**Kick-off: six-axis spot welding robot with its own gun**

Body shops that weld car floors and sides want one machine with arm, servo gun and hoses ready to run, not three suppliers' parts to marry up. We plan 800 a year. It is a mid-priced product: cost matters, but line stoppages cost the buyer more.

**Work**
- Payload 80 kg at the tool flange, with the gun counted in it.
- Wrist centre at least 2000 mm from the main axis.
- Speeds, J1 to J6: 170, 140, 160, 230, 230 and 350°/s.
- Travel: J1 ±180°; J2 90° back, 155° forward; J3 130° below to 230° above level; J4 and J6 ±360°; J5 ±125°.
- Repeats a spot within 0.3 mm.
- Gun: 4 kN for a second at a time; 10 kA at 5 % duty, 17 kA at 1.7 %; opens at least 100 mm; reaches over a flange 250 mm deep.

**Surroundings**
- Spatter, dust and water: body IP54, wrist IP67.
- It must stay put when power fails, and still know its position afterwards.
- Maintenance must be able to change the gun as one unit.
- Complete machine under 850 kg, for the plants' hoists.

**Fits**
- Floor plates with eight M20 threads at (±245, ±190) and (±190, ±245) mm round the main axis, and two 16 mm dowels at (−215, −215) and (215, 215).
- Tool flange ISO 9409-1-125-6-M10; 16 mm electrode caps to ISO 5821.
- Existing cabinets: 200 V servo power, 500 V 1000 Hz weld power, 24 V signals.
- Cooling water, 4 l/min at 6 bar, in 12 mm hose.

**Means**
We are an ordinary robot builder with machining, fabrication, paint and assembly. Contract suppliers cover casting, forging, extrusion, moulding, gear cutting and heat treatment, and the trade's catalogues are open to us.

# The design

**What the stretched arm asks**

Two load cases rule: the arm stretched level, and the gun held level at the wrist. I set the upper arm at 870 mm, the forearm at 1015 mm with its axis 225 mm off the elbow, and the shoulder 320 mm ahead of the main axis. Reach is 320 + 870 + √(1015² + 225²) = 2230 mm.

I put the payload's centre 0.5 m beyond the wrist centre, so it hangs 2.41 m from J2: 80 × 9.81 × 2.41 = 1890 N·m. The arm's own estimated masses add (120 × 0.435 + 100 × 0.87 + 60 × 1.65) × 9.81 ≈ 2340 N·m. J2 therefore holds about 4230 N·m before the dress pack.

**A serial arm, with the forearm beside it**

A parallel link would put the J3 motor low, but its bars block a forearm that must swing through 360°. A forked upper arm blocks it too. I use a plain serial chain with a one-sided upper arm, and the forearm passes beside it. The price is a twisting load, so the upper arm is a box, closed but for two core holes, 200 × 95 mm with 11 mm walls. At J2's peak of 9500 N·m its nominal bending stress is 9.5 × 10⁶ / 290 000 = 33 MPa; stiffness and casting set the wall, not strength.

**Wrist motors behind the forearm**

Three 5.5 kg motors at the wrist would sit about 0.95 m further out and add 16.5 × 9.81 × 0.95 = 154 N·m. J2 has about 120 N·m left. So they sit at the elbow, and three concentric shafts run down the forearm: a 56 mm tube, a 32 mm tube and a 17 mm bar. J5 and J6 then turn through bevel gears in the wrist. Turning J4 also turns J5 and J6, which the controller must make up for.

**Reducers for 0.3 mm**

At full stretch the electrodes are 3.32 m from J1, where 0.3 mm is 0.3 arcminute. A planetary gearbox with 3 arcminutes of play would give 2.9 mm, so every arm joint ends in a cycloidal reducer with its own main bearings. Spur and bevel gears come before the reducer, which divides their play: 0.24 mm at J1's 122.5 mm pitch radius, through 35:1, is 0.19 mm at the electrodes.

| Axis | Motor | Ratio | Motor × ratio | Rated / peak at joint |
|---|---|---|---|---|
| J1 | 22 N·m | 132 | 2900 | 2400 / 7000 N·m |
| J2 | 30 N·m | 171 | 5130 | 4350 / 9500 N·m |
| J3 | 22 N·m | 141 | 3100 | 2000 / 4500 N·m |
| J4 | 5 N·m | 103 | 517 | 380 / 1000 N·m |
| J5 | 5 N·m | 97.5 | 488 | 380 / 1000 N·m |
| J6 | 5 N·m | 61.5 | 308 | 200 / 600 N·m |

The fastest motor is J2's: 140/6 × 171 = 3990 rpm, against 4000. J3 holds the payload with 80 × 9.81 × 1.54 = 1210 N·m, plus about 460 for forearm and wrist. J6 can hold 80 kg up to 200 / (80 × 9.81) = 0.25 m off its axis.

All motors have spring-applied brakes and absolute encoders. Four R20 cells on the base keep the counts.

**A gun at the wrist's limit**

An X gun puts its motor and transformer near the flange; a C gun would need a deep frame round the panel. A screw unit pulls the lever. At the tips, 4 kN × 0.506 m = 2.02 kN·m; the closed lever is 175 mm, so the screw pulls 11.6 kN of its 15 kN. That takes 11 600 × 0.004 / 2π = 7.4 N·m before losses from a 5 N·m motor, so full force is for bursts only. The screw's lead is 4 mm: with 5 mm the drive would peak at 2050 N·m, only 1 % over what the tips ask. The finer lead gives 2050 × 5/4 × 0.96 = 2460 N·m, where 0.96 is my estimate of what the finer thread loses to friction, and the screw then pulls 14.1 kN. The price is closing speed, 72°/s instead of 90; the jaw's 13.5° still take only about 0.2 s.

The gun weighs an estimated 73 kg with its centre 0.5 m from J5: 358 N·m. Hoses, tilt housing and flange bring my estimate to 379 of J5's 380 N·m, too close to call carried. Solid copper arms would fail here: the long back pockets alone remove about 5.6 kg at 0.78 m, or 43 N·m. The thinnest arm section keeps about 730 mm². The effective current is 10 kA × √0.05 = 2.24 kA, or 3.1 A/mm², with water in the lower arm and shank.

The shanks bend hardest: 4 kN at 40 mm from the socket is 160 N·m, or 217 MPa in a 20 × 5 mm tube. Arms and shanks are aged CuCrZr with 400 MPa proof stress; their fatigue life has still to be worked out. Laminate plates and bushes insulate the arms from the aluminium frame, and a second break lies at the tool flange.

**Castings, plate and bar at 800 a year**

The large hollow shapes are sand cast. Dies would not pay at this number, and weldments would need long seams and stress relief before boring. The base is grey iron, the turret and upper arm ductile iron, and the castings from the elbow outward A356 aluminium, because their weight counts at J2. The castings get draft and about 3 mm of stock on most machined faces; all but the tilt housing have cored rooms.

Gears are hobbed or milled from 16MnCr5 and case hardened. Brackets are laser cut from S355 sheet, so a change needs no tool. The gun's side plates are 7075, 12 mm thick, with bores finished on the mill.

**Lines that survive the turning**

The arm's harness lies in a slack turn on the base floor, which takes up J1's travel, and rises through a fixed tube with a 75 mm bore. The gun's lines run in a separate conduit that stands off the upper arm on posts, so it crosses J2 and J3 in loops. A retractor with 500 mm stroke on the elbow feeds the wrist; J4 at its end draws an estimated 260 mm. Across J6 the bare lines make a slack turn round the gun's adapter.

**Building it and changing the gun**

The order is base, J1 reducer, turret, upper arm, elbow, forearm with its shafts, then the wrist, which slides onto the splines. The harness goes in before the base panel closes. Each grease room has filling and outlet ports, and pairs of 6 mm gauge holes set the axes to zero.

The gun is built on a bench and hangs on a 72 mm spigot, an 8 mm dowel and four M12 hexagon screws reached from the side.

**Check against the brief**

- Payload 80 kg: missed as a lasting load at full stretch. On estimated masses, 25 kg of dress pack some 0.9 m out adds 220 N·m there and J2 has 120 left, so a cycle must not dwell there. Hoses, tilt housing and flange take 21 N·m of J5's 380, so it holds the full 80 kg only up to 359 / (80 × 9.81) = 0.46 m from its axis. J2 must hold 4230 + 220 = 4450 N·m, and J4 and J5 80 × 9.81 × 0.5 + 21 = 413 N·m, each with something over because the masses are estimates: that asks for stronger motors and reducers, whose own weight and current have to be worked out.
- Reach: met, 2230 mm.
- Speeds: met within 4000 rpm on every motor.
- Travel: missed on a level floor, though the joints have it: there the elbow meets the ground at about 110° of J2's 155° forward, and the rest needs a pedestal more than 490 mm high, which the buyer must be asked about. The controller must also keep the forearm off the turret. The conduit is the weak spot: at the ends of J2 and J3 it bends tighter than it should, and with J4 and J5 both at their ends it takes nearly the whole retractor stroke. Cycles that go there shorten its life. Its loops at J2 and J3 must grow until the conduit's smallest allowed radius is kept, though they then stand further off the arm, and must be tried over the whole travel for rubbing on turret and floor.
- Repeatability: not shown. J1's gears alone take 0.19 of the 0.3 mm; the play of the reducers and the other joints must be added up, then the arm tested.
- IP54 and IP67: to be tested, but first the J6 reducer's seat needs the O-ring that it lacks, and the open top of the harness's tube a cover that keeps water out of the base.
- Spatter: open; the bare lines from wrist to gun need a cover that withstands it.
- Force 4 kN: met by the sum, and to be tested. The drive's peak of 2460 N·m stands against 2024 N·m at the tips, which leaves 436 N·m for friction in the pivot and the weight of the moving arm. At a friction of 0.1 the pivot takes 15 600 × 0.015 × 0.1 = 23 N·m, and even the whole gun's weight, 73 kg at 0.5 m, would take no more than 358. It holds about 2.1 kN continuously (1080 N·m / 0.506 m).
- Current: to be tested at both duties, above all for the heating of the uncooled copper bars. The arm bus, 35 × 8 mm at its narrowest, carries 2240 / 280 = 8 A/mm², and the 32 × 10 mm strap 2240 / 320 = 7 A/mm²; their heating must be calculated first, and may ask for thicker bars.
- Opening: met, 2 × 506 × sin 6.75° = 119 mm.
- Flange 250 mm deep: met; the space between the arms is free for 300 mm from the tips.
- Remembering position: met by the cells; about 12 Ah at the encoders' 7 mA lasts some 1700 h. Staying put: to be tested, since each brake must hold its joint's load at full stretch.
- Gun change: met as one unit, once its lines are parted.
- Mass: 715 kg estimated, under 850; to be weighed.
- Floor plate, tool flange, caps: met, with eight M20 and two 16 mm holes at the places asked, six M10 on 125 mm, and 16 mm caps. Supplies: met in voltage; whether the cabinets can feed these motors, with 80 A peak at J2, or stronger ones is open, and a question for the buyer.
- Water: the hose is 12 mm, but 4 l/min must cross both arms and the transformer in series, partly through 4 mm bores; the pressure loss must be set against the 6 bar.
- Cost: not costed; to be priced before release. Stoppages: not shown, until the lives of reducers, gears and bearings are known.

Three more weak spots remain. The wrist has 1 N·m in hand with the gun level, so nothing more may be hung on it, and even this gun needs the stronger J4 and J5. J1, J3, J4 and J6 rely on software limits. Where a cell fits J1 stop pins, the stop block's two M10 screws withstand rated torque but not the drive's peak. The block must bear on a shoulder of the turret instead, and it and the pins must be worked out for a stop from full speed with 80 kg. J1 and J3 also need safety-rated limits in the controller, which the cabinets may lack; the buyer has to tell us.

The model that follows has none of these changes yet, and must not be released without them.

design.py (build123d, millimetres) builds the pieces and their assembly, and ends with product, the parts list, where each made piece names the folder of its shop programs. Its other words: bodies: what moves as one, the first standing still; joins: how the copies of a body hold; joints: a tree, each at 0 in the pose drawn; stops: copies that meet at the end of a range; loops: pins that close a linkage; couples: gears, screws, belts and cables; springs: their two ends; order: each copy with the way it comes from, and how far; show: about six seconds of the product at work; stands: false if it is held, hung or bolted down; mounted: what a wall, door or bench holds; yearly: how many are made in a year; spec: the ratings, loads, sizes and flows of such a product; drives: what moves each axis; tools: tool points with their payload; harnesses: wires and cables with their ends, holds and runs, cut to length; tolerances: datums, sizes and fits that matter, by piece. Part 1 of 6:

FILE: design.py
"""Six-axis spot welding robot of the 80 kg class, with its servo X gun and dress pack."""

import math
from dataclasses import dataclass, replace
from functools import cache

from build123d import *


# ---------------------------------------------------------------- kinds of feature

ORIGIN = Location()
UP, DOWN = Vector(0, 0, 1), Vector(0, 0, -1)
FRONT, REAR = Vector(-1, 0, 0), Vector(1, 0, 0)
NEAR, FAR = Vector(0, -1, 0), Vector(0, 1, 0)  # the robot's left and right
PITCH = {4: 0.7, 5: 0.8, 6: 1, 8: 1.25, 10: 1.5, 12: 1.75, 16: 2, 20: 2.5}
CLEARANCE = {4: 4.5, 5: 5.5, 6: 6.6, 8: 9, 10: 11, 12: 13.5, 16: 17.5, 20: 24}
HEAD = {4: 7, 5: 8.5, 6: 10, 8: 13, 10: 16, 12: 18, 16: 24, 20: 30}
KEY_SIZE = {4: 3, 5: 4, 6: 5, 8: 6, 10: 8, 12: 10, 16: 14, 20: 17}
TAP_DRILL = {4: 3.3, 5: 4.2, 6: 5, 8: 6.8, 10: 8.5, 12: 10.2, 16: 14}
DOG_POINT = {6: (4, 3), 8: (5.5, 2)}  # diameter and length of the point of an ISO 4028 set screw
DRILL_POINT, JIG_POINT = 140, 118
DRAFT = 1.5
GRIP, SHRINK = 0.011, 0.02  # interference of a bearing's tight ring (m5), and of a hub that is warmed and slid on
SLIP = 0.02  # play of a bearing's other ring (H7), which slides home and is fixed with retaining compound, so that no fitting force passes the balls
SPLINE_PLAY, SHIM = 0.02, 0.5  # across a spline's tooth; the middle size of the shims that set each bevel gear's mesh
SEAL_GRIP = 0.08  # a lip seal's case is this much larger than its bore
HUB_UNDER = SHRINK - GRIP  # a hub that shares its seat with a bearing is bored this much under size


def sin(degrees):
    return math.sin(math.radians(degrees))


def cos(degrees):
    return math.cos(math.radians(degrees))


def polar(radius, angle, centre=(0, 0)):
    return (centre[0] + radius * cos(angle), centre[1] + radius * sin(angle))


def circle_of(diameter, count, first=0):
    return [polar(diameter / 2, first + 360 * k / count) for k in range(count)]


def both_ways(*points):
    return [(a * u, b * v) for u, v in points for a in (1, -1) for b in (1, -1)]


def point(frame, *at):
    return (frame * Pos(*at)).position


def way(frame, direction):
    return point(frame, *direction) - frame.position


def facing(at, out, x=None):
    """The plane through a point whose z points along out."""
    out = Vector(out).normalized()
    return Plane(at, x_dir=x or (UP if abs(out.X) > 0.99 else REAR - out * out.X), z_dir=out)


def side(y):
    """The upright plane at y, drawn in x and z."""
    return Plane.XZ.offset(-y)


def across(x):
    """The upright plane at x, drawn in y and z."""
    return Plane.YZ.offset(x)


def level(z):
    return Plane.XY.offset(z)


def on(plane, points):
    return tuple(plane.from_local_coords((u, v, 0)) for u, v in points)


@dataclass(frozen=True)
class Holes:
    """Like holes with their mouths at the points. Kinds: through, blind, flat, reamed, reamed blind, tapped, tapped through."""
    at: tuple
    out: Vector
    d: float
    depth: float
    kind: str = "through"
    above: float = 0  # metal that stands over the mouths
    fine: float = 0  # pitch of a fine thread

    @property
    def pitch(self):
        return self.fine or PITCH[self.d]

    @property
    def core(self):
        return self.d - self.fine if self.fine else TAP_DRILL[self.d]

    @property
    def drilled(self):
        return self.depth + 2 * self.pitch

    @property
    def mouths(self):
        return [facing(p, self.out).location for p in self.at]

    def seats(self, d, above):
        return Holes(self.at, self.out, d, 0, "flat", above)

    def within(self, frame):
        back = frame.inverse()
        return replace(self, at=tuple(point(back, *p) for p in self.at), out=way(back, self.out))

    def threads(self):
        return [{"male": False, "d": self.d, "pitch": self.pitch, "from": p, "to": p - self.out * self.depth} for p in self.at]


@dataclass(frozen=True)
class Bolts:
    """Socket screws through a joint face: the points lie on that face, and the heads bear grip beyond it along out."""
    at: tuple
    out: Vector
    d: int
    length: float
    grip: float

    def tapped(self, through=0, above=0):
        if through:
            return Holes(self.at, self.out, self.d, through, "tapped through", above)
        return Holes(self.at, self.out, self.d, self.length - self.grip + 2 * PITCH[self.d], "tapped", above)

    def clear(self, above=0):
        return Holes(tuple(p + self.out * self.grip for p in self.at), self.out, CLEARANCE[self.d], self.grip, above=above)

    def seats(self, above):
        return Holes(tuple(p + self.out * self.grip for p in self.at), self.out, HEAD[self.d] + 2, 0, "flat", above)

    def within(self, frame):
        back = frame.inverse()
        return replace(self, at=tuple(point(back, *p) for p in self.at), out=way(back, self.out))

    def placed(self, frame):
        return self.within(frame.inverse())


@dataclass(frozen=True)
class Dowels:
    """Pins through a joint face: the points lie on that face, and each pin stands proud of it along out."""
    at: tuple
    out: Vector
    d: int
    length: float
    proud: float

    def seats(self):
        return Holes(self.at, self.out, self.d, self.length - self.proud + 1, "reamed blind")

    def mates(self, through=0):
        return Holes(self.at, -self.out, self.d, through or self.proud + 1, "reamed" if through else "reamed blind")

    def placed(self, frame):
        return replace(self, at=tuple(point(frame, *p) for p in self.at), out=way(frame, self.out))


@dataclass(frozen=True)
class Bush:
    """An insulating shoulder bush for a screw of diameter d, with a steel washer on its flange."""
    d: int
    hole: float
    length: float
    flange: tuple  # diameter, thickness
    washer: tuple  # bore, outside, thickness

    @property
    def stack(self):
        return self.flange[1] + self.washer[2]


@dataclass(frozen=True)
class Bore:
    """A round seat, sunk from a machined face into a rough hole of diameter rough, with a lead-in at its mouth."""
    at: tuple
    out: Vector
    d: float
    depth: float
    rough: float = 0
    lead: float = 1
    above: float = 0


@dataclass(frozen=True)
class Pad:
    """A face that is machined flat: a disc of diameter shape round at, or a shape of (u, v, radius) corners on the plane of at and out."""
    at: tuple
    out: Vector
    shape: object
    stock: float = 3
    hole: float = 0  # a rough hole in its middle
    keep: float = 0  # a spigot that is left standing in its middle

    @property
    def plane(self):
        return facing(self.at, self.out)

    def face(self):
        face = disc(self.shape) if isinstance(self.shape, (int, float)) else outline(self.shape)
        return self.plane * (face - disc(self.keep) if self.keep else face)


@dataclass(frozen=True)
class Sheet:
    """Bent sheet. The path of its underside is drawn on the plane, with the metal to its left; each leg spans (from, to) along the plane's normal."""
    plane: Plane
    path: tuple
    spans: tuple
    t: float

    @property
    def radius(self):
        return 1.5 * self.t

    def stretches(self):
        """Legs and bends in turn: start, heading in degrees, and the length of a leg or the angle and centre of a bend."""
        corners = [Vector(*p) for p in self.path]
        runs = [b - a for a, b in zip(corners, corners[1:])]
        headings = [math.degrees(math.atan2(r.Y, r.X)) for r in runs]
        angles = [(b - a + 180) % 360 - 180 for a, b in zip(headings, headings[1:])]
        radii = [self.radius + self.t * (a > 0) for a in angles]
        backs = [0, *(r * math.tan(math.radians(abs(a) / 2)) for r, a in zip(radii, angles)), 0]
        for k, (run, heading) in enumerate(zip(runs, headings)):
            along = run.normalized()
            yield "leg", corners[k] + along * backs[k], heading, run.length - backs[k] - backs[k + 1], self.spans[k]
            if k < len(angles):
                start = corners[k + 1] - along * backs[k + 1]
                centre = start + Vector(-along.Y, along.X) * math.copysign(radii[k], angles[k])
                span = (max(self.spans[k][0], self.spans[k + 1][0]), min(self.spans[k][1], self.spans[k + 1][1]))
                yield "bend", start, heading, (angles[k], centre), span


def gauge_hole(at, out):
    """One of a pair in two links. The pair stands in line at the joint's zero, and takes a gauge with two pins."""
    return Holes((Vector(at),), Vector(out).normalized(), 6, 8, "reamed blind", 2)


def disc(d, centre=(0, 0)):
    return Face(Wire.make_circle(d / 2)).moved(Location((*centre, 0)))


def outline(corners):
    """A face from corners (u, v) or (u, v, radius)."""
    points = [Vector(*c[:2]) for c in corners]
    if sum(a.cross(b).Z for a, b in zip(points, points[1:] + points[:1])) < 0:
        return outline(corners[::-1])
    ends = []
    for k, (corner, here) in enumerate(zip(corners, points)):
        before, after = (points[k - 1] - here).normalized(), (points[(k + 1) % len(points)] - here).normalized()
        r, half = corner[2] if len(corner) > 2 else 0, before.get_angle(after) / 2
        back = r * cos(half) / sin(half)
        ends.append((here + before * back, here + (before + after).normalized() * (r / sin(half) - r), here + after * back) if r else (here,))
    edges = []
    for here, following in zip(ends, ends[1:] + ends[:1]):
        edges += [Edge.make_three_point_arc(*here)] if len(here) == 3 else []
        edges += [Edge.make_line(here[-1], following[0])] if (here[-1] - following[0]).length > 1e-6 else []
    return Face(Wire(edges))


def bent_line(corners):
    """An open line in space through corners (x, y, z) or (x, y, z, radius)."""
    points, edges = [Vector(*c[:3]) for c in corners], []
    start = points[0]
    for k, (*_, r) in enumerate(corners[1:-1], 1):
        here, before, after = points[k], (points[k - 1] - points[k]).normalized(), (points[k + 1] - points[k]).normalized()
        half = before.get_angle(after) / 2
        back = r * cos(half) / sin(half)
        edges += [Edge.make_line(start, here + before * back), Edge.make_three_point_arc(here + before * back, here + (before + after).normalized() * (r / sin(half) - r), here + after * back)]
        start = here + after * back
    return Wire([*edges, Edge.make_line(start, points[-1])])


def facet(out, *corners):
    """Cuts off what lies beyond the plane of three corners, toward out."""
    a, b, c = map(Vector, corners)
    normal = (b - a).cross(c - a)
    split(bisect_by=facing(a, normal * math.copysign(1, normal.dot(out))), keep=Keep.BOTTOM)


def rectangle(u0, u1, v0, v1, r=0):
    return [(u0, v0, r), (u1, v0, r), (u1, v1, r), (u0, v1, r)]


def octagon(width, corner):
    a, b = width / 2, width / 2 - corner
    return [(a, -b), (a, b), (b, a), (-b, a), (-a, b), (-a, -b), (-b, -a), (b, -a)]


def chamfered(profile):
    """The (radius, z) points of a turned section given as (diameter, z) or (diameter, z, chamfer)."""
    points, out = [Vector(p[0] / 2, p[1]) for p in profile], []
    for k, (corner, here) in enumerate(zip(profile, points)):
        neighbours = (points[k - 1], points[(k + 1) % len(points)])
        out += [here + (n - here).normalized() * corner[2] for n in neighbours] if len(corner) > 2 else [here]
    return [(p.X, p.Y) for p in out]


def ring(bore, outside, z0, z1, chamfer=0):
    edge = (chamfer,) if chamfer else ()
    return [(bore, z0), (outside, z0, *edge), (outside, z1, *edge), (bore, z1)]


def spin(corners, plane=Plane.XY, mode=Mode.ADD):
    """Revolves (radius, z[, fillet]) corners about the plane's z."""
    revolve(Plane(plane.origin, plane.x_dir, -plane.y_dir) * outline(corners), Axis(plane.origin, plane.z_dir), mode=mode)


def turn(profile, plane=Plane.XY, mode=Mode.ADD):
    spin(chamfered(profile), plane, mode)


def slab(shape, plane, z0, z1, mode=Mode.ADD):
    face = outline(shape) if isinstance(shape, list) else shape
    extrude(plane.offset(z0) * face, z1 - z0, dir=plane.z_dir, mode=mode)


def drawn(shape, plane, height, edge=0, draft=DRAFT):
    """A prism with draft that rises from the plane (or hangs from it), its far edge rounded."""
    face = (outline(shape) if isinstance(shape, list) else shape).face()
    if height < 0:
        return drawn(face, Plane.XY, -height, edge, draft).mirror(Plane.XY).moved(plane.location)
    solid = Solid.extrude_taper(face, (0, 0, height), draft)
    return (solid.fillet(edge, solid.faces().sort_by(Axis.Z)[-1].edges()) if edge else solid).moved(plane.location)


def parted(shape, plane, below, above, edge=0, draft=DRAFT):
    """A prism with draft both ways from the parting plane."""
    return drawn(shape, plane, above, edge, draft).fuse(drawn(shape, plane, below, edge, draft)).clean()


def drill(*sets):
    cutters = []
    for holes in sets:
        r, top, depth = holes.d / 2, holes.above, holes.depth
        cone = cos(DRILL_POINT / 2) / sin(DRILL_POINT / 2)
        if holes.kind == "tapped":
            core = holes.core / 2
            floor = [(r, -depth), (core, -depth), (core, -holes.drilled), (0, -holes.drilled - core * cone)]
        elif holes.kind.endswith("blind"):
            floor = [(r, -depth), (0, -depth - r * cos(JIG_POINT / 2) / sin(JIG_POINT / 2))]
        else:
            past = 0 if holes.kind == "flat" else 0.5
            floor = [(r, -depth - past), (0, -depth - past)]
        cutter = Solid.revolve(Plane.XZ * outline([(0, top), (r, top), *floor]), 360, Axis.Z)
        cutters += [cutter.moved(facing(p, holes.out).location) for p in holes.at]
    add(cutters, mode=Mode.SUBTRACT)


def bore(*seats):
    for seat in seats:
        r = seat.d / 2
        mouth = [(r + seat.lead, 0), (r, -seat.lead)] if seat.lead else [(r, seat.above)]
        spin([(0, seat.above), *mouth, (r, -seat.depth), (0, -seat.depth)], facing(seat.at, seat.out), Mode.SUBTRACT)


def mill(*pads):
    for pad in pads:
        extrude(pad.face(), pad.stock, dir=pad.out, mode=Mode.SUBTRACT)


def fold(sheet, corner=5):
    """Adds the bent sheet, with the corners of its two free ends rounded."""
    stretches, solids = list(sheet.stretches()), []
    for k, (kind, start, heading, size, (w0, w1)) in enumerate(stretches):
        along, left = Vector(cos(heading), sin(heading)), Vector(-sin(heading), cos(heading))
        if kind == "leg":
            r0, r1 = corner * (k == 0), corner * (k == len(stretches) - 1)
            flat = outline([(0, -w1, r0), (size, -w1, r1), (size, -w0, r1), (0, -w0, r0)])
            solids.append(Solid.extrude(Plane(start, along, left) * flat, left * sheet.t))
        else:
            angle, centre = size
            section = Face(Wire.make_polygon([start + left * t + UP * w for t, w in ((0, w0), (sheet.t, w0), (sheet.t, w1), (0, w1))]))
            solids.append(Solid.revolve(section, abs(angle), Axis(centre, UP * math.copysign(1, angle))))
    add([solid.moved(sheet.plane.location) for solid in solids])


@dataclass(frozen=True)
class Teeth:
    """Involute teeth of 20 degrees; the first points along +x."""
    module: float
    count: int
    backlash: float = 0.04

    @property
    def tip(self):
        return self.module * (self.count + 2)

    @property
    def root(self):
        return self.module * (self.count - 2.5)

    @property
    def minor(self):
        """The bore that is broached for a spline of these teeth."""
        return self.module * (self.count - 1.5)

    def half_angle(self, r, grown=0):
        pitch = self.module * self.count / 2
        involute = lambda angle: math.tan(angle) - angle
        pressure = math.acos(min(1, pitch * cos(20) / r))
        thickness = math.pi * self.module / 2 - self.backlash + 2 * grown
        return math.degrees(thickness / 2 / pitch + involute(math.radians(20)) - involute(pressure))

    def face(self):
        low = max(self.root, self.module * self.count * cos(20)) / 2
        radii = (low, (3 * low + self.tip) / 5, self.tip / 2)
        edges, step = [], 360 / self.count
        for k in range(self.count):
            rise, fall, following = ([polar(r, a + s * self.half_angle(r)) for r in radii] for a, s in ((k * step, -1), (k * step, 1), ((k + 1) * step, -1)))
            feet = [polar(self.root / 2, a) for a in (k * step + self.half_angle(low), (k + 1) * step - self.half_angle(low))]
            edges += [Edge.make_three_point_arc(*rise), Edge.make_three_point_arc(rise[2], polar(radii[2], k * step), fall[2]), Edge.make_three_point_arc(*fall[::-1])]
            floor = [fall[0], *feet, following[0]] if low > self.root / 2 else feet
            edges += [Edge.make_line(a, b) for a, b in zip(floor, floor[1:])]
        return Face(Wire(edges))

    def socket(self):
        """The corners of the broach that cuts the mating spline."""
        low, high, step = self.minor / 2 - 0.2, self.tip / 2 + 0.15, 360 / self.count
        flank = [(r, self.half_angle(r, SPLINE_PLAY / 2)) for r in (low + (high - low) * k / 4 for k in range(5))]
        return [polar(r, k * step + s * a) for k in range(self.count) for s in (-1, 1) for r, a in flank[::-s]]


def hob(teeth, z0, z1):
    slab(disc(teeth.tip + 2) - teeth.face(), Plane.XY, z0, z1, Mode.SUBTRACT)


@dataclass(frozen=True)
class Mitre:
    """Straight bevel teeth for a pair of 1 to 1 at right angles. The apex is the origin, the axis z; the first gap lies half a pitch from +x."""
    module: float
    count: int
    width: float
    backlash: float = 0.08  # of the pair, as lapped and shimmed

    @property
    def cone(self):
        return self.module * self.count / 2 / sin(45)

    def slant(self, modules):
        return 45 + math.degrees(math.atan(modules * self.module / self.cone))

    def corner(self, modules, toe=False):
        """(diameter, z) on the heel or toe, so many modules above the pitch cone."""
        along = (self.cone - self.width * toe) / cos(self.slant(modules) - 45)
        return (2 * along * sin(self.slant(modules)), along * cos(self.slant(modules)))

    def flank(self):
        """Rays from the apex along one side of a gap about +x, from its chamfered root to the tip."""
        base = math.degrees(math.asin(sin(45) * cos(20)))
        unrolled = lambda a: math.degrees(math.acos(cos(a) / cos(base)) / sin(base) - math.acos(sin(base) * cos(a) / cos(base) / sin(a))) if a > base else 0
        half = 90 / self.count + math.degrees(self.backlash / 2 / self.module / self.count) - unrolled(45)
        slants = [self.slant(-1.15), base, *(self.slant(m) for m in (0, 0.5, 1.1))]
        rays = [(self.slant(-1.35), half - 30 / self.count), *((a, half + unrolled(a)) for a in slants)]
        return [Vector(*polar(sin(a), azimuth), cos(a)) for a, azimuth in rays]


def cut_mitre(mitre):
    flank = mitre.flank()
    rays = [*flank, *(Vector(r.X, -r.Y, r.Z) for r in flank[::-1])]
    middle = Vector(sin(45), 0, cos(45))
    ends = [[r * (s / r.dot(middle)) for r in rays] for s in (mitre.cone - 2 * mitre.width, mitre.cone + 1)]
    walls = [[ends[0][k - 1], ends[0][k], ends[1][k], ends[1][k - 1]] for k in range(len(rays))]
    gap = Solid(Shell([Face(Wire.make_polygon(corners)) for corners in (*ends, *walls)])).fix()
    add([gap.rotate(Axis.Z, (k + 0.5) * 360 / mitre.count) for k in range(mitre.count)], mode=Mode.SUBTRACT)


def meshed(phase, toward, driver, follower):
    """The angle of a spur gear that lies toward that angle from one that stands at phase."""
    return toward + 180 + (180 + (toward - phase) * driver.count) / follower.count


# ---------------------------------------------------------------- axes

J2_OUT, J2_HEIGHT, UPPER_ARM, ELBOW_OFFSET, FOREARM, FLANGE = 320, 450, 870, 225, 1015, 175
LEAN, FOREARM_RISE, ROLL, PITCH_DOWN = 37, 6.5, -20, 65
J2_BACK, J2_FORWARD, J3_DOWN, J3_UP, J5_SWING = 90, 155, 130, 230, 125

SHOULDER = Pos(-J2_OUT, 0, J2_HEIGHT)
ARM = SHOULDER * Rot(0, LEAN, 0)  # z along the upper arm
ELBOW = Pos(point(ARM, 0, 0, UPPER_ARM)) * Rot(0, FOREARM_RISE, 0)  # the forearm points to -x
SHAFTS = facing((0, 0, ELBOW_OFFSET), FRONT)  # in the elbow's frame: z forward along the forearm, x up, y to the right
TUBE = ELBOW * SHAFTS.location
WRIST = ELBOW * Pos(-FOREARM, 0, ELBOW_OFFSET) * Rot(ROLL, 0, 0)  # at the wrist centre
TILT = WRIST * Rot(0, 90 - PITCH_DOWN, 0)  # the flange looks to -z
GUN = TILT * Pos(0, 0, -FLANGE)

# ---------------------------------------------------------------- bought units; catalogue sizes


@dataclass(frozen=True)
class Motor:
    """A servo motor: its flange face is z = 0, its shaft points to +z."""
    name: str
    square: float
    corner: float
    flange: float
    pilot: float
    bolt_circle: float
    screw: int
    shaft: float
    shaft_length: float
    key: tuple  # width, and how far the keyway reaches from the axis
    length: float
    cap: tuple
    kg: float
    sockets: tuple  # power and encoder: mouth, way out, diameter

    @property
    def hub(self):
        """The bore of a pinion that is shrunk on."""
        return self.shaft - SHRINK

    @property
    def end_washer(self):
        """Bore, outside and thickness of the washer on the shaft's end."""
        return (11, 45, 4) if self.shaft > 30 else (6.6, 25, 3)

    @property
    def end_bolt(self):
        d, length = (10, 25) if self.shaft > 30 else (6, 12)
        return Bolts((UP * self.shaft_length,), UP, d, length, self.end_washer[2])

    def bolts(self, seat, length):
        return Bolts(on(Plane.XY, circle_of(self.bolt_circle, 4, 45)), DOWN, self.screw, length, self.flange).placed(seat)


def main_motor(name, length, kg):
    return Motor(name, 174, 38, 18, 114.3, 200, 12, 35, 58, (10, 20.8), length, (104, 42), kg, (((105, 0, 55 - length), REAR, 40), ((68, 0, -21 - length), REAR, 14)))


MAIN_MOTOR = main_motor("AC servo motor 4.5 kW 22 Nm 4000 rpm, with brake and absolute encoder", 215, 23)
SHOULDER_MOTOR = main_motor("AC servo motor 5.5 kW 30 Nm 4000 rpm, with brake and absolute encoder", 255, 29)
MOTOR_SEAL = (124, 3)
WRIST_MOTOR = Motor("AC servo motor 1.5 kW 5 Nm 4000 rpm, with brake and absolute encoder", 100, 20, 10, 95, 115, 8, 19, 40, (6, 12.3), 165, (52, 30), 5.5,
                    (((38, 0, -177), DOWN, 19), ((0, 0, -203), DOWN, 14)))
GUN_MOTOR = Motor("AC servo gun motor 1.5 kW 5 Nm 4000 rpm, with brake, absolute encoder and thread inserts in its end cover", 130, 30, 12, 110, 145, 8, 19, 40, (6, 12.3), 200, (64, 42), 8,
                  (((-12, 84, -150), FAR, 23), ((42, 0, -228), REAR, 14)))


@dataclass(frozen=True)
class Reducer:
    """A cycloidal reducer with its own main bearings and seals: the seat of its case is z = 0, its output looks to +z."""
    name: str
    ratio: int
    pilot: tuple  # diameter, length behind the seat
    flange: tuple  # diameter or outline, thickness
    body: tuple  # diameter, where it ends
    output: tuple  # diameter, where it ends
    centre: float  # the room of the input
    kg: tuple  # case, output and input
    seal: tuple = ()  # the O-ring on its pilot
    relief: float = 0  # a recess in its back, clear of a bearing's inner ring


@dataclass(frozen=True)
class Connector:
    """A heavy-duty connector housing for EN 175301-801 inserts: the lengths of its flange, panel cut-out, screw pattern and hood."""
    size: str
    flange: float
    cutout: float
    screws: float
    hood: float

    @property
    def bolts(self):
        return Bolts(on(Plane.XY, both_ways((self.screws / 2, 16))), UP, 4, 10, 6)


SIZE_16B, SIZE_24B, CUTOUT_WIDTH = Connector("16B", 113, 86, 103, 93), Connector("24B", 140, 112, 130, 120), 35
CONNECTORS = [SIZE_24B, *[SIZE_16B] * 4]  # three on the base, two on the elbow
J2_REDUCER = Reducer("cycloidal reducer 171:1, 4400 Nm", 171, (284, 45), (325, 25), (280, 40), (256, 80), 41, (21, 24.5, 1.5), (279.3, 3))
J3_REDUCER = Reducer("cycloidal reducer 141:1, 2000 Nm", 141, (238, 35), (280, 22), (240, 40), (220, 80), 41, (11.5, 15, 1.5), (233.3, 3))
J4_REDUCER = Reducer("hollow cycloidal reducer 31:1, 490 Nm", 31, (160, 22), (204, 24), (168, 46), (158, 50), 71, (4.6, 3.5, 0.9), (155.3, 3))
J5_REDUCER = Reducer("cycloidal reducer 65:1, 410 Nm", 65, (116, 10), (156, 14), (122, 34), (110, 40), 31, (2.1, 2.1, 0.3), (112.9, 2), 62)
J6_REDUCER = Reducer("cycloidal reducer 41:1, 245 Nm", 41, (90, 5), (tuple(octagon(136, 18)), 12), (120, 25), (100, 28), 37, (1.9, 1.1, 0.2))
J1_REDUCER_NAME, J1_REDUCER_RATIO = "hollow cycloidal reducer 35:1, 3100 Nm", 35
M8_WASHER, M12_WASHER = (8.4, 16, 1.6), (13, 24, 2.5)
BEARINGS = {6001: (12, 28, 8), 6002: (15, 32, 9), 6005: (25, 47, 12), 6006: (30, 55, 13), 6009: (45, 75, 16), 6010: (50, 80, 16), 6804: (20, 32, 7), 6805: (25, 37, 7),
            6812: (60, 78, 10), 6820: (100, 125, 13), 6902: (15, 28, 7)}

# ---------------------------------------------------------------- base

BASE_TOP, BASE_D, BASE_WALL, BASE_DECK = 205, 488, 15, 32
FOOT, FOOT_HEIGHT = 560, 32
BOX_BACK, BOX_HALF, BOX_TOP, BOX_NECK, BOX_SLOPE = 424, 136, 244, 190, (346, 378)  # its front leans back from the neck
BOX_SIDE = [(150, -3), (BOX_BACK + 30, -3), (BOX_BACK + 30, BOX_TOP), (BOX_SLOPE[1], BOX_TOP, 8), (BOX_SLOPE[0], BOX_NECK, 8), (150, BOX_NECK)]
BOX_ROOM = [(150, -3), (BOX_BACK, -3), (BOX_BACK, BOX_TOP - 22), (BOX_SLOPE[1] + 4, BOX_TOP - 22, 8), (BOX_SLOPE[0] + 9, BOX_NECK - BASE_WALL, 14), (150, BOX_NECK - BASE_WALL)]
J1_SEAT = BASE_TOP - 5
BASE_SOLE = Pad((0, 0, 0), DOWN, rectangle(-300, 460, -300, 300))
BASE_FACE = Pad((0, 0, BASE_TOP), UP, 500, hole=90)
BASE_PILOT = Bore((0, 0, BASE_TOP), UP, 340, BASE_TOP - J1_SEAT, rough=90)
BASE_CENTRE = Bore((0, 0, J1_SEAT), UP, 96, BASE_DECK, rough=86)
ANCHORS = Bolts(on(level(0), both_ways((245, 190), (190, 245))), UP, 20, 60, FOOT_HEIGHT - 2)
ANCHOR_SEATS = replace(ANCHORS.seats(3), d=44)
FOOT_DOWELS = Holes(on(level(FOOT_HEIGHT), [(-215, -215), (215, 215)]), UP, 16, FOOT_HEIGHT, "reamed")  # they locate the robot on its floor plate
EYEBOLT_HOLES = Holes(on(level(FOOT_HEIGHT), both_ways((246, 246))), UP, 16, FOOT_HEIGHT, "tapped through")
STOP_BOSS_TOP, STOP_BOSS_D, STOP_ANGLES = 180, 64, (60, 120, 150, 210, 240, 300)
STOP_SOCKETS = Holes(on(level(STOP_BOSS_TOP), [polar(259, a) for a in STOP_ANGLES]), UP, 25, 60, "reamed blind")  # for pins that limit J1 to a cell's needs
J1_ZERO = (-267, -65)
FLOOR_D, FLOOR_T = 518, 5  # the plate that closes the base and its box below, and on which the harness's slack turn glides
FLOOR_RECESS = Bore((0, 0, 0), DOWN, FLOOR_D + 2, 11, rough=BASE_D - 16, lead=0)
FLOOR_TONGUE = rectangle(215, BOX_BACK - 6, -123, 123, 11)
TONGUE_RECESS = Pad((0, 0, FLOOR_RECESS.depth), DOWN, rectangle(215, BOX_BACK - 5, -124, 124, 11), FLOOR_RECESS.depth)
FLOOR_BOLTS = Bolts(on(level(FLOOR_RECESS.depth), [*(polar(249, a) for a in STOP_ANGLES), (BOX_BACK - 16, -113), (BOX_BACK - 16, 113)]), DOWN, 5, 16, FLOOR_T)
J1_ZERO_BOSS, J1_ZERO_HOLE = rectangle(J1_ZERO[0] - 20, -225, J1_ZERO[1] - 20, J1_ZERO[1] + 20, 15), gauge_hole((*J1_ZERO, STOP_BOSS_TOP), UP)
BASE_WINDOW = rectangle(-106, 106, 37, 193, 5)  # it clears the tips of the sockets' screws
BASE_PANEL, BASE_PANEL_T = rectangle(-120, 120, 18, 212, 6), 4
BASE_PANEL_BOLTS = Bolts(on(across(BOX_BACK), [(y, z) for y in (-85, 0, 85) for z in (28, 202)]), REAR, 6, 16, BASE_PANEL_T)
PANEL_FACE = BOX_BACK + BASE_PANEL_T
EARTH_BOLT = Bolts((Vector(BOX_BACK, 0, 232),), REAR, 8, 14, M8_WASHER[2])  # for the earth strap from the cabinet, on a spot that is left bare
SOCKET_WIDTH, SOCKET_HEIGHT, HOOD_HEIGHT, GLAND = 43, 29, 60, (40, 22)  # the gland is an M40
BASE_SOCKETS = [facing((PANEL_FACE, y, z), REAR, FAR).location for y, z in ((-36, 59), (-44, 109), (-44, 159))]  # motor power; encoders; weld power and the gun's lines
CELL, CELL_CASE = (34.2, 61.5), (76, 70)  # the largest IEC R20
BATTERY = facing((PANEL_FACE, 55, 143), REAR, UP).location
BATTERY_BOLTS = Bolts(on(Plane.XY, [(-43, 0), (43, 0)]), UP, 4, 10, 5)
CAP_BOLTS = Bolts(on(level(8), [(0, -30), (0, 30)]), UP, 4, 12, 4)
WATER_INLETS = [facing((PANEL_FACE, y, 78), REAR).location for y in (54, 84)]
TRAY = Sheet(side(0), ((205, 41), (BOX_BACK, 41), (BOX_BACK, 62)), ((-86, -46),) * 2, 3)  # the harness is tied to it, and comes out with the panel
TRAY_BOLTS = Bolts(on(across(BOX_BACK), [(54, 54), (78, 54)]), REAR, 4, 8, BASE_PANEL_T)

# ---------------------------------------------------------------- J1

J1_RING_D, TURRET_SOLE, J1_PILOT, J1_SHAFT_D, J1_SHAFT_TOP, J1_INPUT_TOP = 456, 268, 400, 340, 262, 272
J1_SHAFT_BOLTS = Bolts(on(level(J1_SEAT), circle_of(270, 12, 15)), UP, 16, 65, 40)
CABLE_TUBE = [(75, 176, 3), (95.9, 176, 1), (95.9, J1_SEAT), (136, J1_SEAT, 1), (136, J1_SEAT + 8, 1), (85, J1_SEAT + 8), (85, 356, 1.5), (75, 356, 3)]
CABLE_TUBE_BOLTS = Bolts(on(level(J1_SEAT), circle_of(118, 4, 45)), UP, 6, 20, 8)
J1_WHEEL, J1_PINION = Teeth(2.5, 98, 0.12), Teeth(2.5, 26, 0.12)
J1_CENTRES = J1_WHEEL.module * (J1_WHEEL.count + J1_PINION.count) / 2
J1_TEETH, J1_BEARING = (279, 299), 311
J1_GEAR = [(90, J1_INPUT_TOP - 4, 0.5), (110, J1_INPUT_TOP - 4, 0.5), (110, J1_INPUT_TOP), (168, J1_INPUT_TOP, 1), (168, J1_TEETH[0]), (J1_WHEEL.tip, J1_TEETH[0]),
           (J1_WHEEL.tip, J1_TEETH[1]), (107, J1_TEETH[1]), (107, J1_BEARING), (100 + GRIP, J1_BEARING), (100 + GRIP, J1_BEARING + 13, 1), (90, J1_BEARING + 13, 0.5)]
J1_GEAR_BOLTS = Bolts(on(level(J1_INPUT_TOP), circle_of(144, 6)), UP, 8, 30, 18)
TURRET_DECK, TURRET_ROOM, MOTOR_DECK = 330, 308, 338
J1_MOTOR = facing((0, J1_CENTRES, MOTOR_DECK), DOWN, FRONT).location * Rot(0, 0, 180)
J1_MOTOR_BOLTS = MAIN_MOTOR.bolts(J1_MOTOR, 35)
J1_PINION_SECTION = [(MAIN_MOTOR.hub, 8, 1), (52, 8, 1), (52, 38), (J1_PINION.tip, 38), (J1_PINION.tip, 60), (46, 60, 0.5), (46, MAIN_MOTOR.shaft_length), (MAIN_MOTOR.hub, MAIN_MOTOR.shaft_length)]
J1_SEAL = (85, 120, 10)

# ---------------------------------------------------------------- turret

DRUM_D, DRUM_WIDEST, DRUM_FAR, DRUM_FAR_D, REDUCER_SEAT, MOTOR_SEAT, WEB = 336, -56, 95, 278, -105, 15, 22
DRUM_TOP = J2_HEIGHT + DRUM_D / 2 + 2  # a boss for the grease port
WALL_OUT, WALL_IN, WALL_TOP, WALL_END = -128, -106, 535, 128
CHEEK_T, FAR_CHEEK = 24, 88
CHEEKS = [(y, [(-340, low), (-215, TURRET_SOLE - 2), (-140, TURRET_SOLE - 2), (-140, 440), (-300, 400)]) for y, low in ((WALL_IN + CHEEK_T, 287), (FAR_CHEEK, 313))]  # they carry the drum
LUG_ANGLE, LUG_RADII, LUG_HALF, BUFFER = 47, (172, 200), 22, 10
ANVIL_OUT = -146  # the two faces that the buffers meet stand out from the wall
J1_CASE_BOLTS = Bolts(on(level(TURRET_SOLE), [polar(214, a) for a in (-90, -75, -60, -45, -15, 0, 15, 30, 45, 57, 123, 135, 230, 255)]), UP, 12, 70, 50)
TURRET_UNDERSIDE = Pad((0, 0, TURRET_SOLE), DOWN, 510, 6, hole=390)
TURRET_PILOT = Bore((0, 0, TURRET_SOLE), DOWN, J1_PILOT, 10, rough=J1_PILOT - 6)
TURRET_BEARING = Bore((0, 0, TURRET_ROOM), DOWN, 125 + SLIP, J1_BEARING + 13 - TURRET_ROOM, rough=104)
TURRET_TOP = Pad((0, 0, MOTOR_DECK), UP, rectangle(-99, 99, -82, 260, 10.5), 8)
TURRET_SEAL = Bore((0, 0, MOTOR_DECK), UP, J1_SEAL[1], J1_SEAL[2], rough=104)
TURRET_LAND = Bore((0, 0, MOTOR_DECK - J1_SEAL[2]), UP, 112, 5, rough=104, lead=0)
J1_MOTOR_PILOT = Bore((0, J1_CENTRES, MOTOR_DECK), UP, MAIN_MOTOR.pilot, 6)
J1_PINION_WAY = Bore((0, J1_CENTRES, MOTOR_DECK - 6), UP, 76, MOTOR_DECK - TURRET_ROOM - 5, lead=0)
J2_SEAT = facing((-J2_OUT, REDUCER_SEAT, J2_HEIGHT), NEAR).location
J2_CASE_BOLTS = Bolts(on(Plane.XY, circle_of(304, 16, 11.25)), UP, 12, 45, J2_REDUCER.flange[1]).placed(J2_SEAT)
J2_FACE = Pad(J2_SEAT.position, NEAR, DRUM_D + 4, hole=270)
J2_PILOT = Bore(J2_SEAT.position, NEAR, J2_REDUCER.pilot[0], J2_REDUCER.pilot[1] + 2, rough=270)
J2_MOTOR = facing((-J2_OUT, MOTOR_SEAT, J2_HEIGHT), NEAR, UP).location
J2_MOTOR_BOLTS = SHOULDER_MOTOR.bolts(J2_MOTOR, 35)
J2_MOTOR_FACE = Pad(J2_MOTOR.position, FAR, 238, 4, hole=104)
INPUT_BOLTS = Bolts((UP * (REDUCER_SEAT - MOTOR_SEAT + MAIN_MOTOR.shaft_length),), UP, 10, 35, 15)  # in a reducer's frame
TURRET_GREASE = [Holes(on(level(TURRET_DECK - 2), [(165, 40), (62, -168)]), UP, 10, 24, "tapped through", fine=1),
                 Holes((Vector(-J2_OUT, -30, DRUM_TOP - 2),), UP, 10, 34, "tapped through", fine=1)]
DRUM_DRAIN = Holes((Vector(-J2_OUT, -30, J2_HEIGHT - 161),), DOWN, 10, 28, "tapped through", fine=1)  # each grease room has an inlet and an outlet
DRUM_GAUGE = gauge_hole((-J2_OUT - DRUM_D / 2 + 1, -85, J2_HEIGHT), FRONT)
ZERO_PAD = rectangle(-242, -200, J1_ZERO[1] - 18, J1_ZERO[1] + 15)
ZERO_PLATE = Sheet(side(J1_ZERO[1]), ((J1_ZERO[0] - 11, 194), (ZERO_PAD[0][0], 194), (ZERO_PAD[0][0], 284)), ((-15, 15),) * 2, 5)  # it has J1's gauge hole, and comes off where stop pins are fitted
ZERO_BOLTS = Bolts(on(across(ZERO_PAD[0][0]), [(J1_ZERO[1] + y, 276) for y in (-8, 8)]), FRONT, 6, 16, ZERO_PLATE.t)
ZERO_PLATE_HOLE = Holes(on(level(ZERO_PLATE.path[1][1] + ZERO_PLATE.t), [J1_ZERO]), UP, J1_ZERO_HOLE.d, ZERO_PLATE.t, "reamed")
J2_MOTOR_PILOT = Bore(J2_MOTOR.position, FAR, MAIN_MOTOR.pilot, WEB + 1, rough=104)
WALL_FACE = Pad((0, WALL_OUT + 2, 0), NEAR, rectangle(98, 150, 415, 492, 12), 2)
TIE_PLATE_T = 4
TIE_PLATE_SHAPE = [(101, 486, 10), (127, 486, 10), (127, 457), (205, 457, 5), (205, 374, 5), (134, 374, 5), (134, 420), (101, 420, 10)]
TIE_PLATE_BOLTS = Bolts(on(side(WALL_OUT + 2), [(114, 435), (114, 471)]), NEAR, 8, 16, TIE_PLATE_T)
TIE_PLATE_SLOTS = [rectangle(x - 2.5, x + 2.5, z - 6, z + 6, 2) for x in (150, 192) for z in (392, 440)]
WALL_RIM = Pad((0, 0, WALL_TOP - 3), UP, rectangle(-95, 115, -150, -85, 10), 3)
GUARD = Sheet(across(0), ((-133, 612), (-133, WALL_TOP - 3), (-104, WALL_TOP - 3)), ((-85, 55), (-85, 55)), 4)
GUARD_BOLTS = Bolts(on(level(WALL_TOP - 3), [(x, -114) for x in (-65, -15, 35)]), UP, 6, 14, GUARD.t)
GUARD_HOLES = Holes(on(side(GUARD.path[0][0]), [(x, z) for x in (-62, 32) for z in (586, 598)]), NEAR, 7, GUARD.t)
GUARD_SLOTS = [rectangle(x - 2.5, x + 2.5, 551, 571, 2) for x in (-33, 3)]
GUIDE = Sheet(across(0), ((-33, 596), (-33, 672), (-90, 672), (-129, 633), (-129, 572)), ((-38, 2),) * 4, 5)
GUIDE_BOLTS = Bolts(on(side(-129), [(-28, 590), (-8, 590)]), NEAR, 5, 10, GUARD.t)
SHELF_PAD = Pad((0, 0, 334), UP, rectangle(-90, 40, -200, -132), 9)
SHELF_AT = Pos(13, -270, 334) * Rot(0, 0, -14)  # its apron is turned, so that the conduit leaves toward the shoulder hub's face
SHELF = Sheet(across(0), ((0, -42), (0, 0), (130, 0)), ((-110, 30),) * 2, 4)
SHELF_SHAPE = [(-76, -SHELF.t), (28, -SHELF.t), (28, 24, 20), (-29, 126, 5), (-106, 107, 5), (-76, 20, 20)]
SHELF_BOLTS = Bolts(on(level(334), [(-50, -160), (0, -160)]), UP, 8, 16, SHELF.t)
SHELF_TIE, SHELF_TIE_TURN = (-40, 42), 14
SHELF_TIE_HOLES = Holes(on(level(SHELF.t), [polar(20, SHELF_TIE_TURN + a, SHELF_TIE) for a in (-90, 90)]), UP, 8, SHELF.t)
DOG_ANGLE, DOG_SEAT, DOG_HALF = 240, 222, 50  # the block that meets the stop pins on the base
DOG = Rot(0, 0, DOG_ANGLE)
DOG_FACE = Pad(point(DOG, DOG_SEAT, 0, 0), way(DOG, REAR), rectangle(-70, 70, 255, 345), 8)
DOG_SHAPE = [(DOG_SEAT, 316), (246, 316), (246, 270, 10.5), (264, 262), (264, 209), (233, 209), (233, 272, 10.5), (DOG_SEAT, 272)]
DOG_BOLTS = Bolts(on(across(DOG_SEAT), [(-22, 295), (22, 295)]), REAR, 10, 25, 13)

# ---------------------------------------------------------------- upper arm

ARM_OUT, ARM_PARTING, ARM_IN, ARM_WALL = -245, -200, -150, 11
SHOULDER_HUB, ELBOW_HUB, BEAM_FRONT, BEAM_BACK = 325, 296, -132, 68
ARM_SEAT, POCKET_FLOOR, BOSS_TOP, LUG_END = -185, -219, -249, -108
HUB_CORES = (314, 282)  # the beam is hollow up to these circles round J2 and J3
CORE_HOLES, CORE_HOLE = (290, 590), 70


def clusters(y, z, radius, first, spread):
    return on(side(y), [polar(radius, first + 120 * k + a, (0, z)) for k in range(3) for a in spread])


J2_OUTER_BOLTS = Bolts(clusters(ARM_SEAT, 0, 115, 90, (-30, -18, -6, 6, 18, 30)), NEAR, 12, 50, 31)
J2_INNER_BOLTS = Bolts(clusters(ARM_SEAT, 0, 88, 90, (-11, 11)), NEAR, 16, 55, 31)
J3_OUTER_BOLTS = Bolts(clusters(ARM_SEAT, UPPER_ARM, 98, 30, (-27, -13.5, 0, 13.5, 27)), NEAR, 10, 50, 31)
J3_INNER_BOLTS = Bolts(clusters(ARM_SEAT, UPPER_ARM, 76, 30, (-11, 11)), NEAR, 12, 50, 31)
HUB_POCKETS = ((0, 90, 44, 146, 36, 29), (UPPER_ARM, 30, 44, 130, 32, 27))  # hub's z, first angle, inner and outer radius, radius and angle of the ends
ARM_FACES = [Pad((0, ARM_IN - 2, z), FAR, r.output[0] + 24, 2, hole=r.output[0] - 8) for z, r in ((0, J2_REDUCER), (UPPER_ARM, J3_REDUCER))]
ARM_PILOTS = [Bore((0, ARM_IN - 2, z), FAR, r.output[0], ARM_IN - 2 - ARM_SEAT, rough=r.output[0] - 8) for z, r in ((0, J2_REDUCER), (UPPER_ARM, J3_REDUCER))]
BRIDGES = [Pos(-30, BOSS_TOP, 355), Pos(-18, BOSS_TOP, 738)]
BRIDGE = Sheet(level(0), ((96, 0), (60, 0), (60, -52), (-60, -52), (-60, 0), (-96, 0)), ((-26, 26),) * 5, 4)
BRIDGE_BOLTS = Bolts(on(side(0), both_ways((85, 12))), NEAR, 6, 12, BRIDGE.t)
STRAPS = [Pos(-82, BOSS_TOP, 278), Pos(-82, BOSS_TOP, 668)]
STRAP_SHAPE, STRAP_T = [(-14, -27, 12), (14, -27), (22, -20), (102, -20, 5), (102, 20, 5), (22, 20), (14, 27), (-14, 27, 12)], 4
STRAP_BOLTS = Bolts(on(side(0), [(0, -14), (0, 14)]), NEAR, 6, 12, STRAP_T)
STRAP_SLOTS = [rectangle(x - 2.5, x + 2.5, -7, 7, 2) for x in (40, 84)]
HAT = ((46, 0), (20, 0), (20, -44), (-60, -44), (-60, 0), (-86, 0))  # the section of the two covers over the harness
ARM_COVERS = [Sheet(level(0), HAT, (span,) * 5, 2) for span in ((386, 530), (195, 240))]
ARM_COVER_BOLTS = [Bolts(on(side(0), spots), NEAR, 6, 10, 2) for spots in ([(-74, 508), (34, 408)], [(-74, 213), (34, 222)])]
ARM_COVER_AT = Pos(0, BOSS_TOP, 0)
SPARE_BOSSES = [(-112, 150), (70, 150), (-110, 543), (46, 550)]  # for the user's equipment
SPARE_HOLES = Holes(on(side(BOSS_TOP), SPARE_BOSSES), NEAR, 8, 8, "tapped")
BOSSES = [rectangle(x - 14, x + 14, z - long, z + long, 13.9) for x, z, long in (
    *((x, z, 14) for x, z in SPARE_BOSSES), *((p.X, p.Z, 14) for bolts in ARM_COVER_BOLTS for p in bolts.at),
    *((f.position.X, f.position.Z, 29) for f in STRAPS), *((f.position.X + x, f.position.Z, 27) for f in BRIDGES for x in (-81, 81)))]
BOSS_FACE = Pad((0, BOSS_TOP, 0), NEAR, rectangle(-130, 90, 130, 780), 2.5)
LUG = Rot(0, -LUG_ANGLE, 0)
BUFFERS = [LUG * facing((s * LUG_HALF, -130, sum(LUG_RADII) / 2), (s, 0, 0)).location for s in (-1, 1)]
LUG_FACES = [Pad((0, ARM_IN - 1, 0), FAR, [(p.X, -p.Z, 8.5) for p in (point(LUG, s * x, 0, z) for x, z, _ in rectangle(LUG_HALF, 44, 160, 212))], LUG_END - ARM_IN + 1) for s in (-1, 1)]
BUFFER_HOLES = [Holes((f.position,), way(f, UP), 6, 12, "tapped") for f in BUFFERS]
ARM_GAUGES = [gauge_hole((x, ARM_IN - 20, z), (x, 0, 0)) for x, z in ((0.5 - SHOULDER_HUB / 2, 0), (ELBOW_HUB / 2 - 0.5, UPPER_ARM))]

# ---------------------------------------------------------------- elbow housing

ELBOW_HALF, GEARBOX_HALF, GEARBOX_TOP, NECK_TOP, ELBOW_WALL = 100, 116, 388, 152, 14
TUBE_FACE, GEARBOX_BACK, MOTOR_FACE = 280, 172, 152  # forward of J3
NOSE = ((-312, -24), (-203, -110))  # the slanted face with the sockets
ELBOW_SIDE = [(0, NECK_TOP), (-TUBE_FACE + 6, NECK_TOP), (-TUBE_FACE + 6, 96), (-310, 80, 10), (-328, 38, 20), (*NOSE[0], 8), (*NOSE[1], 14), (-60, -137)]
ELBOW_POCKET = [(-243, 124, 16), (-124, 124, 16), (-158, 62, 40), (-160, 36, 16), (-243, 44, 20)]
POCKET_RIM = [(-252, 140, 8), (-90, 140, 8), (-140, 50, 8), (-150, 10, 8), (-204, 10, 10), (-252, 44, 22)]
LEDGE, LEDGE_FACE = rectangle(-236, -80, 127, NECK_TOP - 3, 10), Pad((0, -110, 0), NEAR, rectangle(-248, -68, 120, NECK_TOP + 5, 10.5), 2)  # a row of tapped holes over the pocket
FACET_PEAK = (-252, -ELBOW_HALF, 46)  # from here the near side falls away to the front, and to the face with the sockets
NOSE_FACETS = [(FACET_PEAK, (-256, -ELBOW_HALF, 150), (-309, -77, -21)), (FACET_PEAK, (-143, -ELBOW_HALF, -40), (-309, -77, -21))]
GEARBOX_NEAR, WEDGE_TOP = -108, -128
WEDGE = [(-238, 158, 4), (-170, 158, 4), (-170, 284, 4), (-220, 331, 5), (-238, 308, 6)]  # the boss that carries the harness arm
WEDGE_PEAK = (-198, WEDGE_TOP - 3, 218)
WEDGE_FACETS = [(WEDGE_PEAK, (-238, GEARBOX_NEAR - 6, 158), corner) for corner in ((-230, WEDGE_TOP - 3, 296), (-170, GEARBOX_NEAR - 6, 158))]
NOSE_POCKET = [(-232, -4, 9), (-156, -4, 9), (-158, -26, 20), (-178, -62, 9)]
ELBOW_ROOM = [(-262, 126, 10), (-262, 80, 10), (-306, 56, 14), (-299, -14, 10), (-198, -94, 10), (-60, -120), (-60, 126), (-140, 136), (-218, 136, 10), (-228, 126, 10)]
GEARBOX = [(0, GEARBOX_TOP + 4), (60, GEARBOX_TOP + 2, 20), (GEARBOX_HALF + 3, 322, 24), (GEARBOX_HALF + 3, 168, 20), (86, 130), (0, 128)]
TUBE_FLANGE_D, TUBE_PILOT = 250, 176
J3_SEAT = facing((0, REDUCER_SEAT, 0), NEAR).location
J3_CASE_BOLTS = Bolts(on(Plane.XY, circle_of(260, 16, 11.25)), UP, 10, 40, J3_REDUCER.flange[1]).placed(J3_SEAT)
J3_FACE = Pad(J3_SEAT.position, NEAR, 304, hole=226)
J3_PILOT = Bore(J3_SEAT.position, NEAR, J3_REDUCER.pilot[0], J3_REDUCER.pilot[1] + 2, rough=226)
J3_MOTOR = facing((0, MOTOR_SEAT, 0), NEAR, UP).location
J3_MOTOR_BOLTS = MAIN_MOTOR.bolts(J3_MOTOR, 35)
J3_MOTOR_FACE = Pad(J3_MOTOR.position, FAR, 244, hole=104)
J3_MOTOR_PILOT = Bore(J3_MOTOR.position, FAR, MAIN_MOTOR.pilot, WEB + 1, rough=104)
TUBE_SEAT = Pad((-TUBE_FACE, 0, ELBOW_OFFSET), FRONT, 260, 5, hole=TUBE_PILOT - 8)
TUBE_BORE = Bore(TUBE_SEAT.at, FRONT, TUBE_PILOT, 10, rough=TUBE_PILOT - 6)
TUBE_BOLTS = Bolts(on(SHAFTS.offset(TUBE_FACE), circle_of(222, 12, 15)), FRONT, 10, 30, 17)
GEARBOX_SEAT = Pad((-GEARBOX_BACK, 0, 0), REAR, rectangle(NECK_TOP + 3, 420, -130, 130), 6)
GEARBOX_CROWN = Pad((0, 0, GEARBOX_TOP), UP, rectangle(-300, -150, -80, 80), 6)
GEARBOX_SIDES = [Pad((0, WEDGE_TOP, 0), NEAR, rectangle(-248, -156, 195, 342, 10.5), 3), Pad((0, GEARBOX_HALF, 0), FAR, rectangle(-300, -150, -350, -135, 10), 4)]
NOSE_OUT = Vector(NOSE[1][1] - NOSE[0][1], 0, NOSE[0][0] - NOSE[1][0]).normalized()
NOSE_PLANE = facing(Vector((NOSE[0][0] + NOSE[1][0]) / 2, 0, (NOSE[0][1] + NOSE[1][1]) / 2) - NOSE_OUT * 4, NOSE_OUT)
NOSE_FACE = Pad(NOSE_PLANE.origin, NOSE_OUT, rectangle(-90, 90, -110, 110), 5)
NOSE_WINDOW = (53, 56)  # half sizes; it clears the tips of the sockets' screws
NOSE_PANEL, NOSE_PANEL_T = rectangle(-64, 64, -75, 75, 6), 4
NOSE_BOLTS = Bolts(on(Plane.XY, both_ways((45, 67))), UP, 6, 12, NOSE_PANEL_T)
NOSE_SOCKETS = [Pos(x, 0, NOSE_PANEL_T) * Rot(0, 0, 90) for x in (-31, 31)]
LOW_HOOD, SIDE_HOOD = 36, 56  # the upper hood's cable leaves toward the front, the lower one's toward the far side

NOSE_GLANDS = [Pos(0, 0, SOCKET_HEIGHT + LOW_HOOD) * Rot(-60, 0, 0) * Pos(0, 0, GLAND[1] + 16), facing((-GLAND[1] - 36, 0, SOCKET_HEIGHT + SIDE_HOOD), FRONT).location]
ELBOW_SPARES = [Holes(on(side(LEDGE_FACE.at[1]), [(-130, 138), (-91, 138)]), NEAR, 8, 10, "tapped"), Holes(on(side(-ELBOW_HALF - 6), [(-186, 24)]), NEAR, 8, 10, "tapped")]
ELBOW_BLANKS = Bolts(on(side(LEDGE_FACE.at[1]), [(-218, 138), (-168, 138)]), NEAR, 8, 10, 0)  # screws that keep spare threads clean
ELBOW_GAUGE = gauge_hole((NECK_TOP - 3, -85, 0), REAR)
ELBOW_GREASE = [Holes((Vector(at),), out, 10, depth, "tapped through", fine=1) for at, out, depth in (  # two for the J3 reducer, two for the gear room
    ((0, -30, 5 - NECK_TOP), DOWN, 36), ((NECK_TOP - 5, -30, 0), REAR, 36), ((-196, 12, GEARBOX_TOP - 1), UP, 27), ((-215, GEARBOX_HALF, 196), FAR, 24))]
MANIFOLD_AT, MANIFOLD = Pos(-240, ELBOW_HALF, 0), (50, 52, 36)
MANIFOLD_BOLTS = Bolts(on(side(0), [(-17, 0), (17, 0)]), FAR, 6, 60, MANIFOLD[1])
MANIFOLD_PORTS = [Holes(on(level(s * MANIFOLD[2] / 2), [(0, 14), (0, 38)]), UP * s, 10, 13, "tapped through", fine=1) for s in (-1, 1)]
MANIFOLD_WAYS = Holes(MANIFOLD_PORTS[1].at, UP, 9, MANIFOLD[2])

# ---------------------------------------------------------------- wrist drives, along the forearm from J3

PINION, J4_WHEEL, WRIST_WHEEL = Teeth(2, 24), Teeth(2, 80), Teeth(2, 36)
OUTER_SPLINE, MIDDLE_SPLINE, INNER_SPLINE = Teeth(1.5, 30), Teeth(1, 27), Teeth(1, 12)
J4_CENTRES, WRIST_CENTRES = PINION.count + J4_WHEEL.count, PINION.count + WRIST_WHEEL.count
MOTOR_SPOTS = {4: (J4_CENTRES, 0), 5: (0, WRIST_CENTRES), 6: (0, -WRIST_CENTRES)}
WRIST_MOTORS = {j: SHAFTS.location * Pos(*spot, MOTOR_FACE) * Rot(0, 0, {4: -90, 5: 0, 6: 0}[j]) for j, spot in MOTOR_SPOTS.items()}
WRIST_MOTOR_BOLTS = Bolts(tuple(p for seat in WRIST_MOTORS.values() for p in WRIST_MOTOR.bolts(seat, 25).at), REAR, 8, 25, WRIST_MOTOR.flange)
GEAR_FACE = 16
J6_TEETH, J5_TEETH, J4_TEETH = 177, 202, 236  # where each wheel starts
TUBE_BEARING, PILOT = 276, 6  # each wheel is pressed on a pilot behind its shaft's bearing
MOTOR_PLATE = [(-67, -114, 8), (92, -114, 20), (160, -56, 10), (160, 56, 10), (92, 114, 20), (-67, 114, 8)]
MOTOR_PLATE_BOLTS = Bolts(on(SHAFTS.offset(GEARBOX_BACK), [(-58, y) for y in (-100, -35, 35, 100)] + [(x, s * y) for x, y in ((64, 100), (118, 64)) for s in (-1, 1)]), REAR, 6, 35, GEARBOX_BACK - MOTOR_FACE)
MOTOR_PLATE_DOWELS = Dowels(on(SHAFTS.offset(GEARBOX_BACK), [(-58, 0), (149, 0)]), REAR, 6, 18, 9)
MOTOR_PILOTS = [Bore(seat.position, REAR, WRIST_MOTOR.pilot, 4, lead=0.5) for seat in WRIST_MOTORS.values()]
PINION_WAYS = [Bore(seat.position + FRONT * 4, REAR, 56, GEARBOX_BACK - MOTOR_FACE - 3, lead=0) for seat in WRIST_MOTORS.values()]
TAIL_SEAT = Bore((-GEARBOX_BACK, 0, ELBOW_OFFSET), FRONT, 32 + SLIP, 7, lead=0.5)
TAIL_RELIEF = Bore((7 - GEARBOX_BACK, 0, ELBOW_OFFSET), FRONT, 27, 2, lead=0)
GEAR_ROOM = [(-47, -94, 14), (47, -94, 20), (137, -43, 20), (137, 43, 20), (47, 94, 20), (-47, 94, 14)]


def pinion_section(teeth, bearing=None):
    """A sleeve on a wrist motor's shaft, measured from the motor's flange. The end washer lies at the bottom of its hollow."""
    start, end, floor = teeth - MOTOR_FACE - 1, teeth - MOTOR_FACE + GEAR_FACE + 1, WRIST_MOTOR.shaft_length
    mouth = [(bearing[1] + SLIP, end, 0.5), (bearing[1] + SLIP, end - bearing[2]), (26, end - bearing[2])] if bearing else [(26, end, 0.5)]
    return [(WRIST_MOTOR.hub, 6, 0.5), (34, 6, 1), (34, start), (PINION.tip, start), (PINION.tip, end), *mouth, (26, floor), (WRIST_MOTOR.hub, floor)]
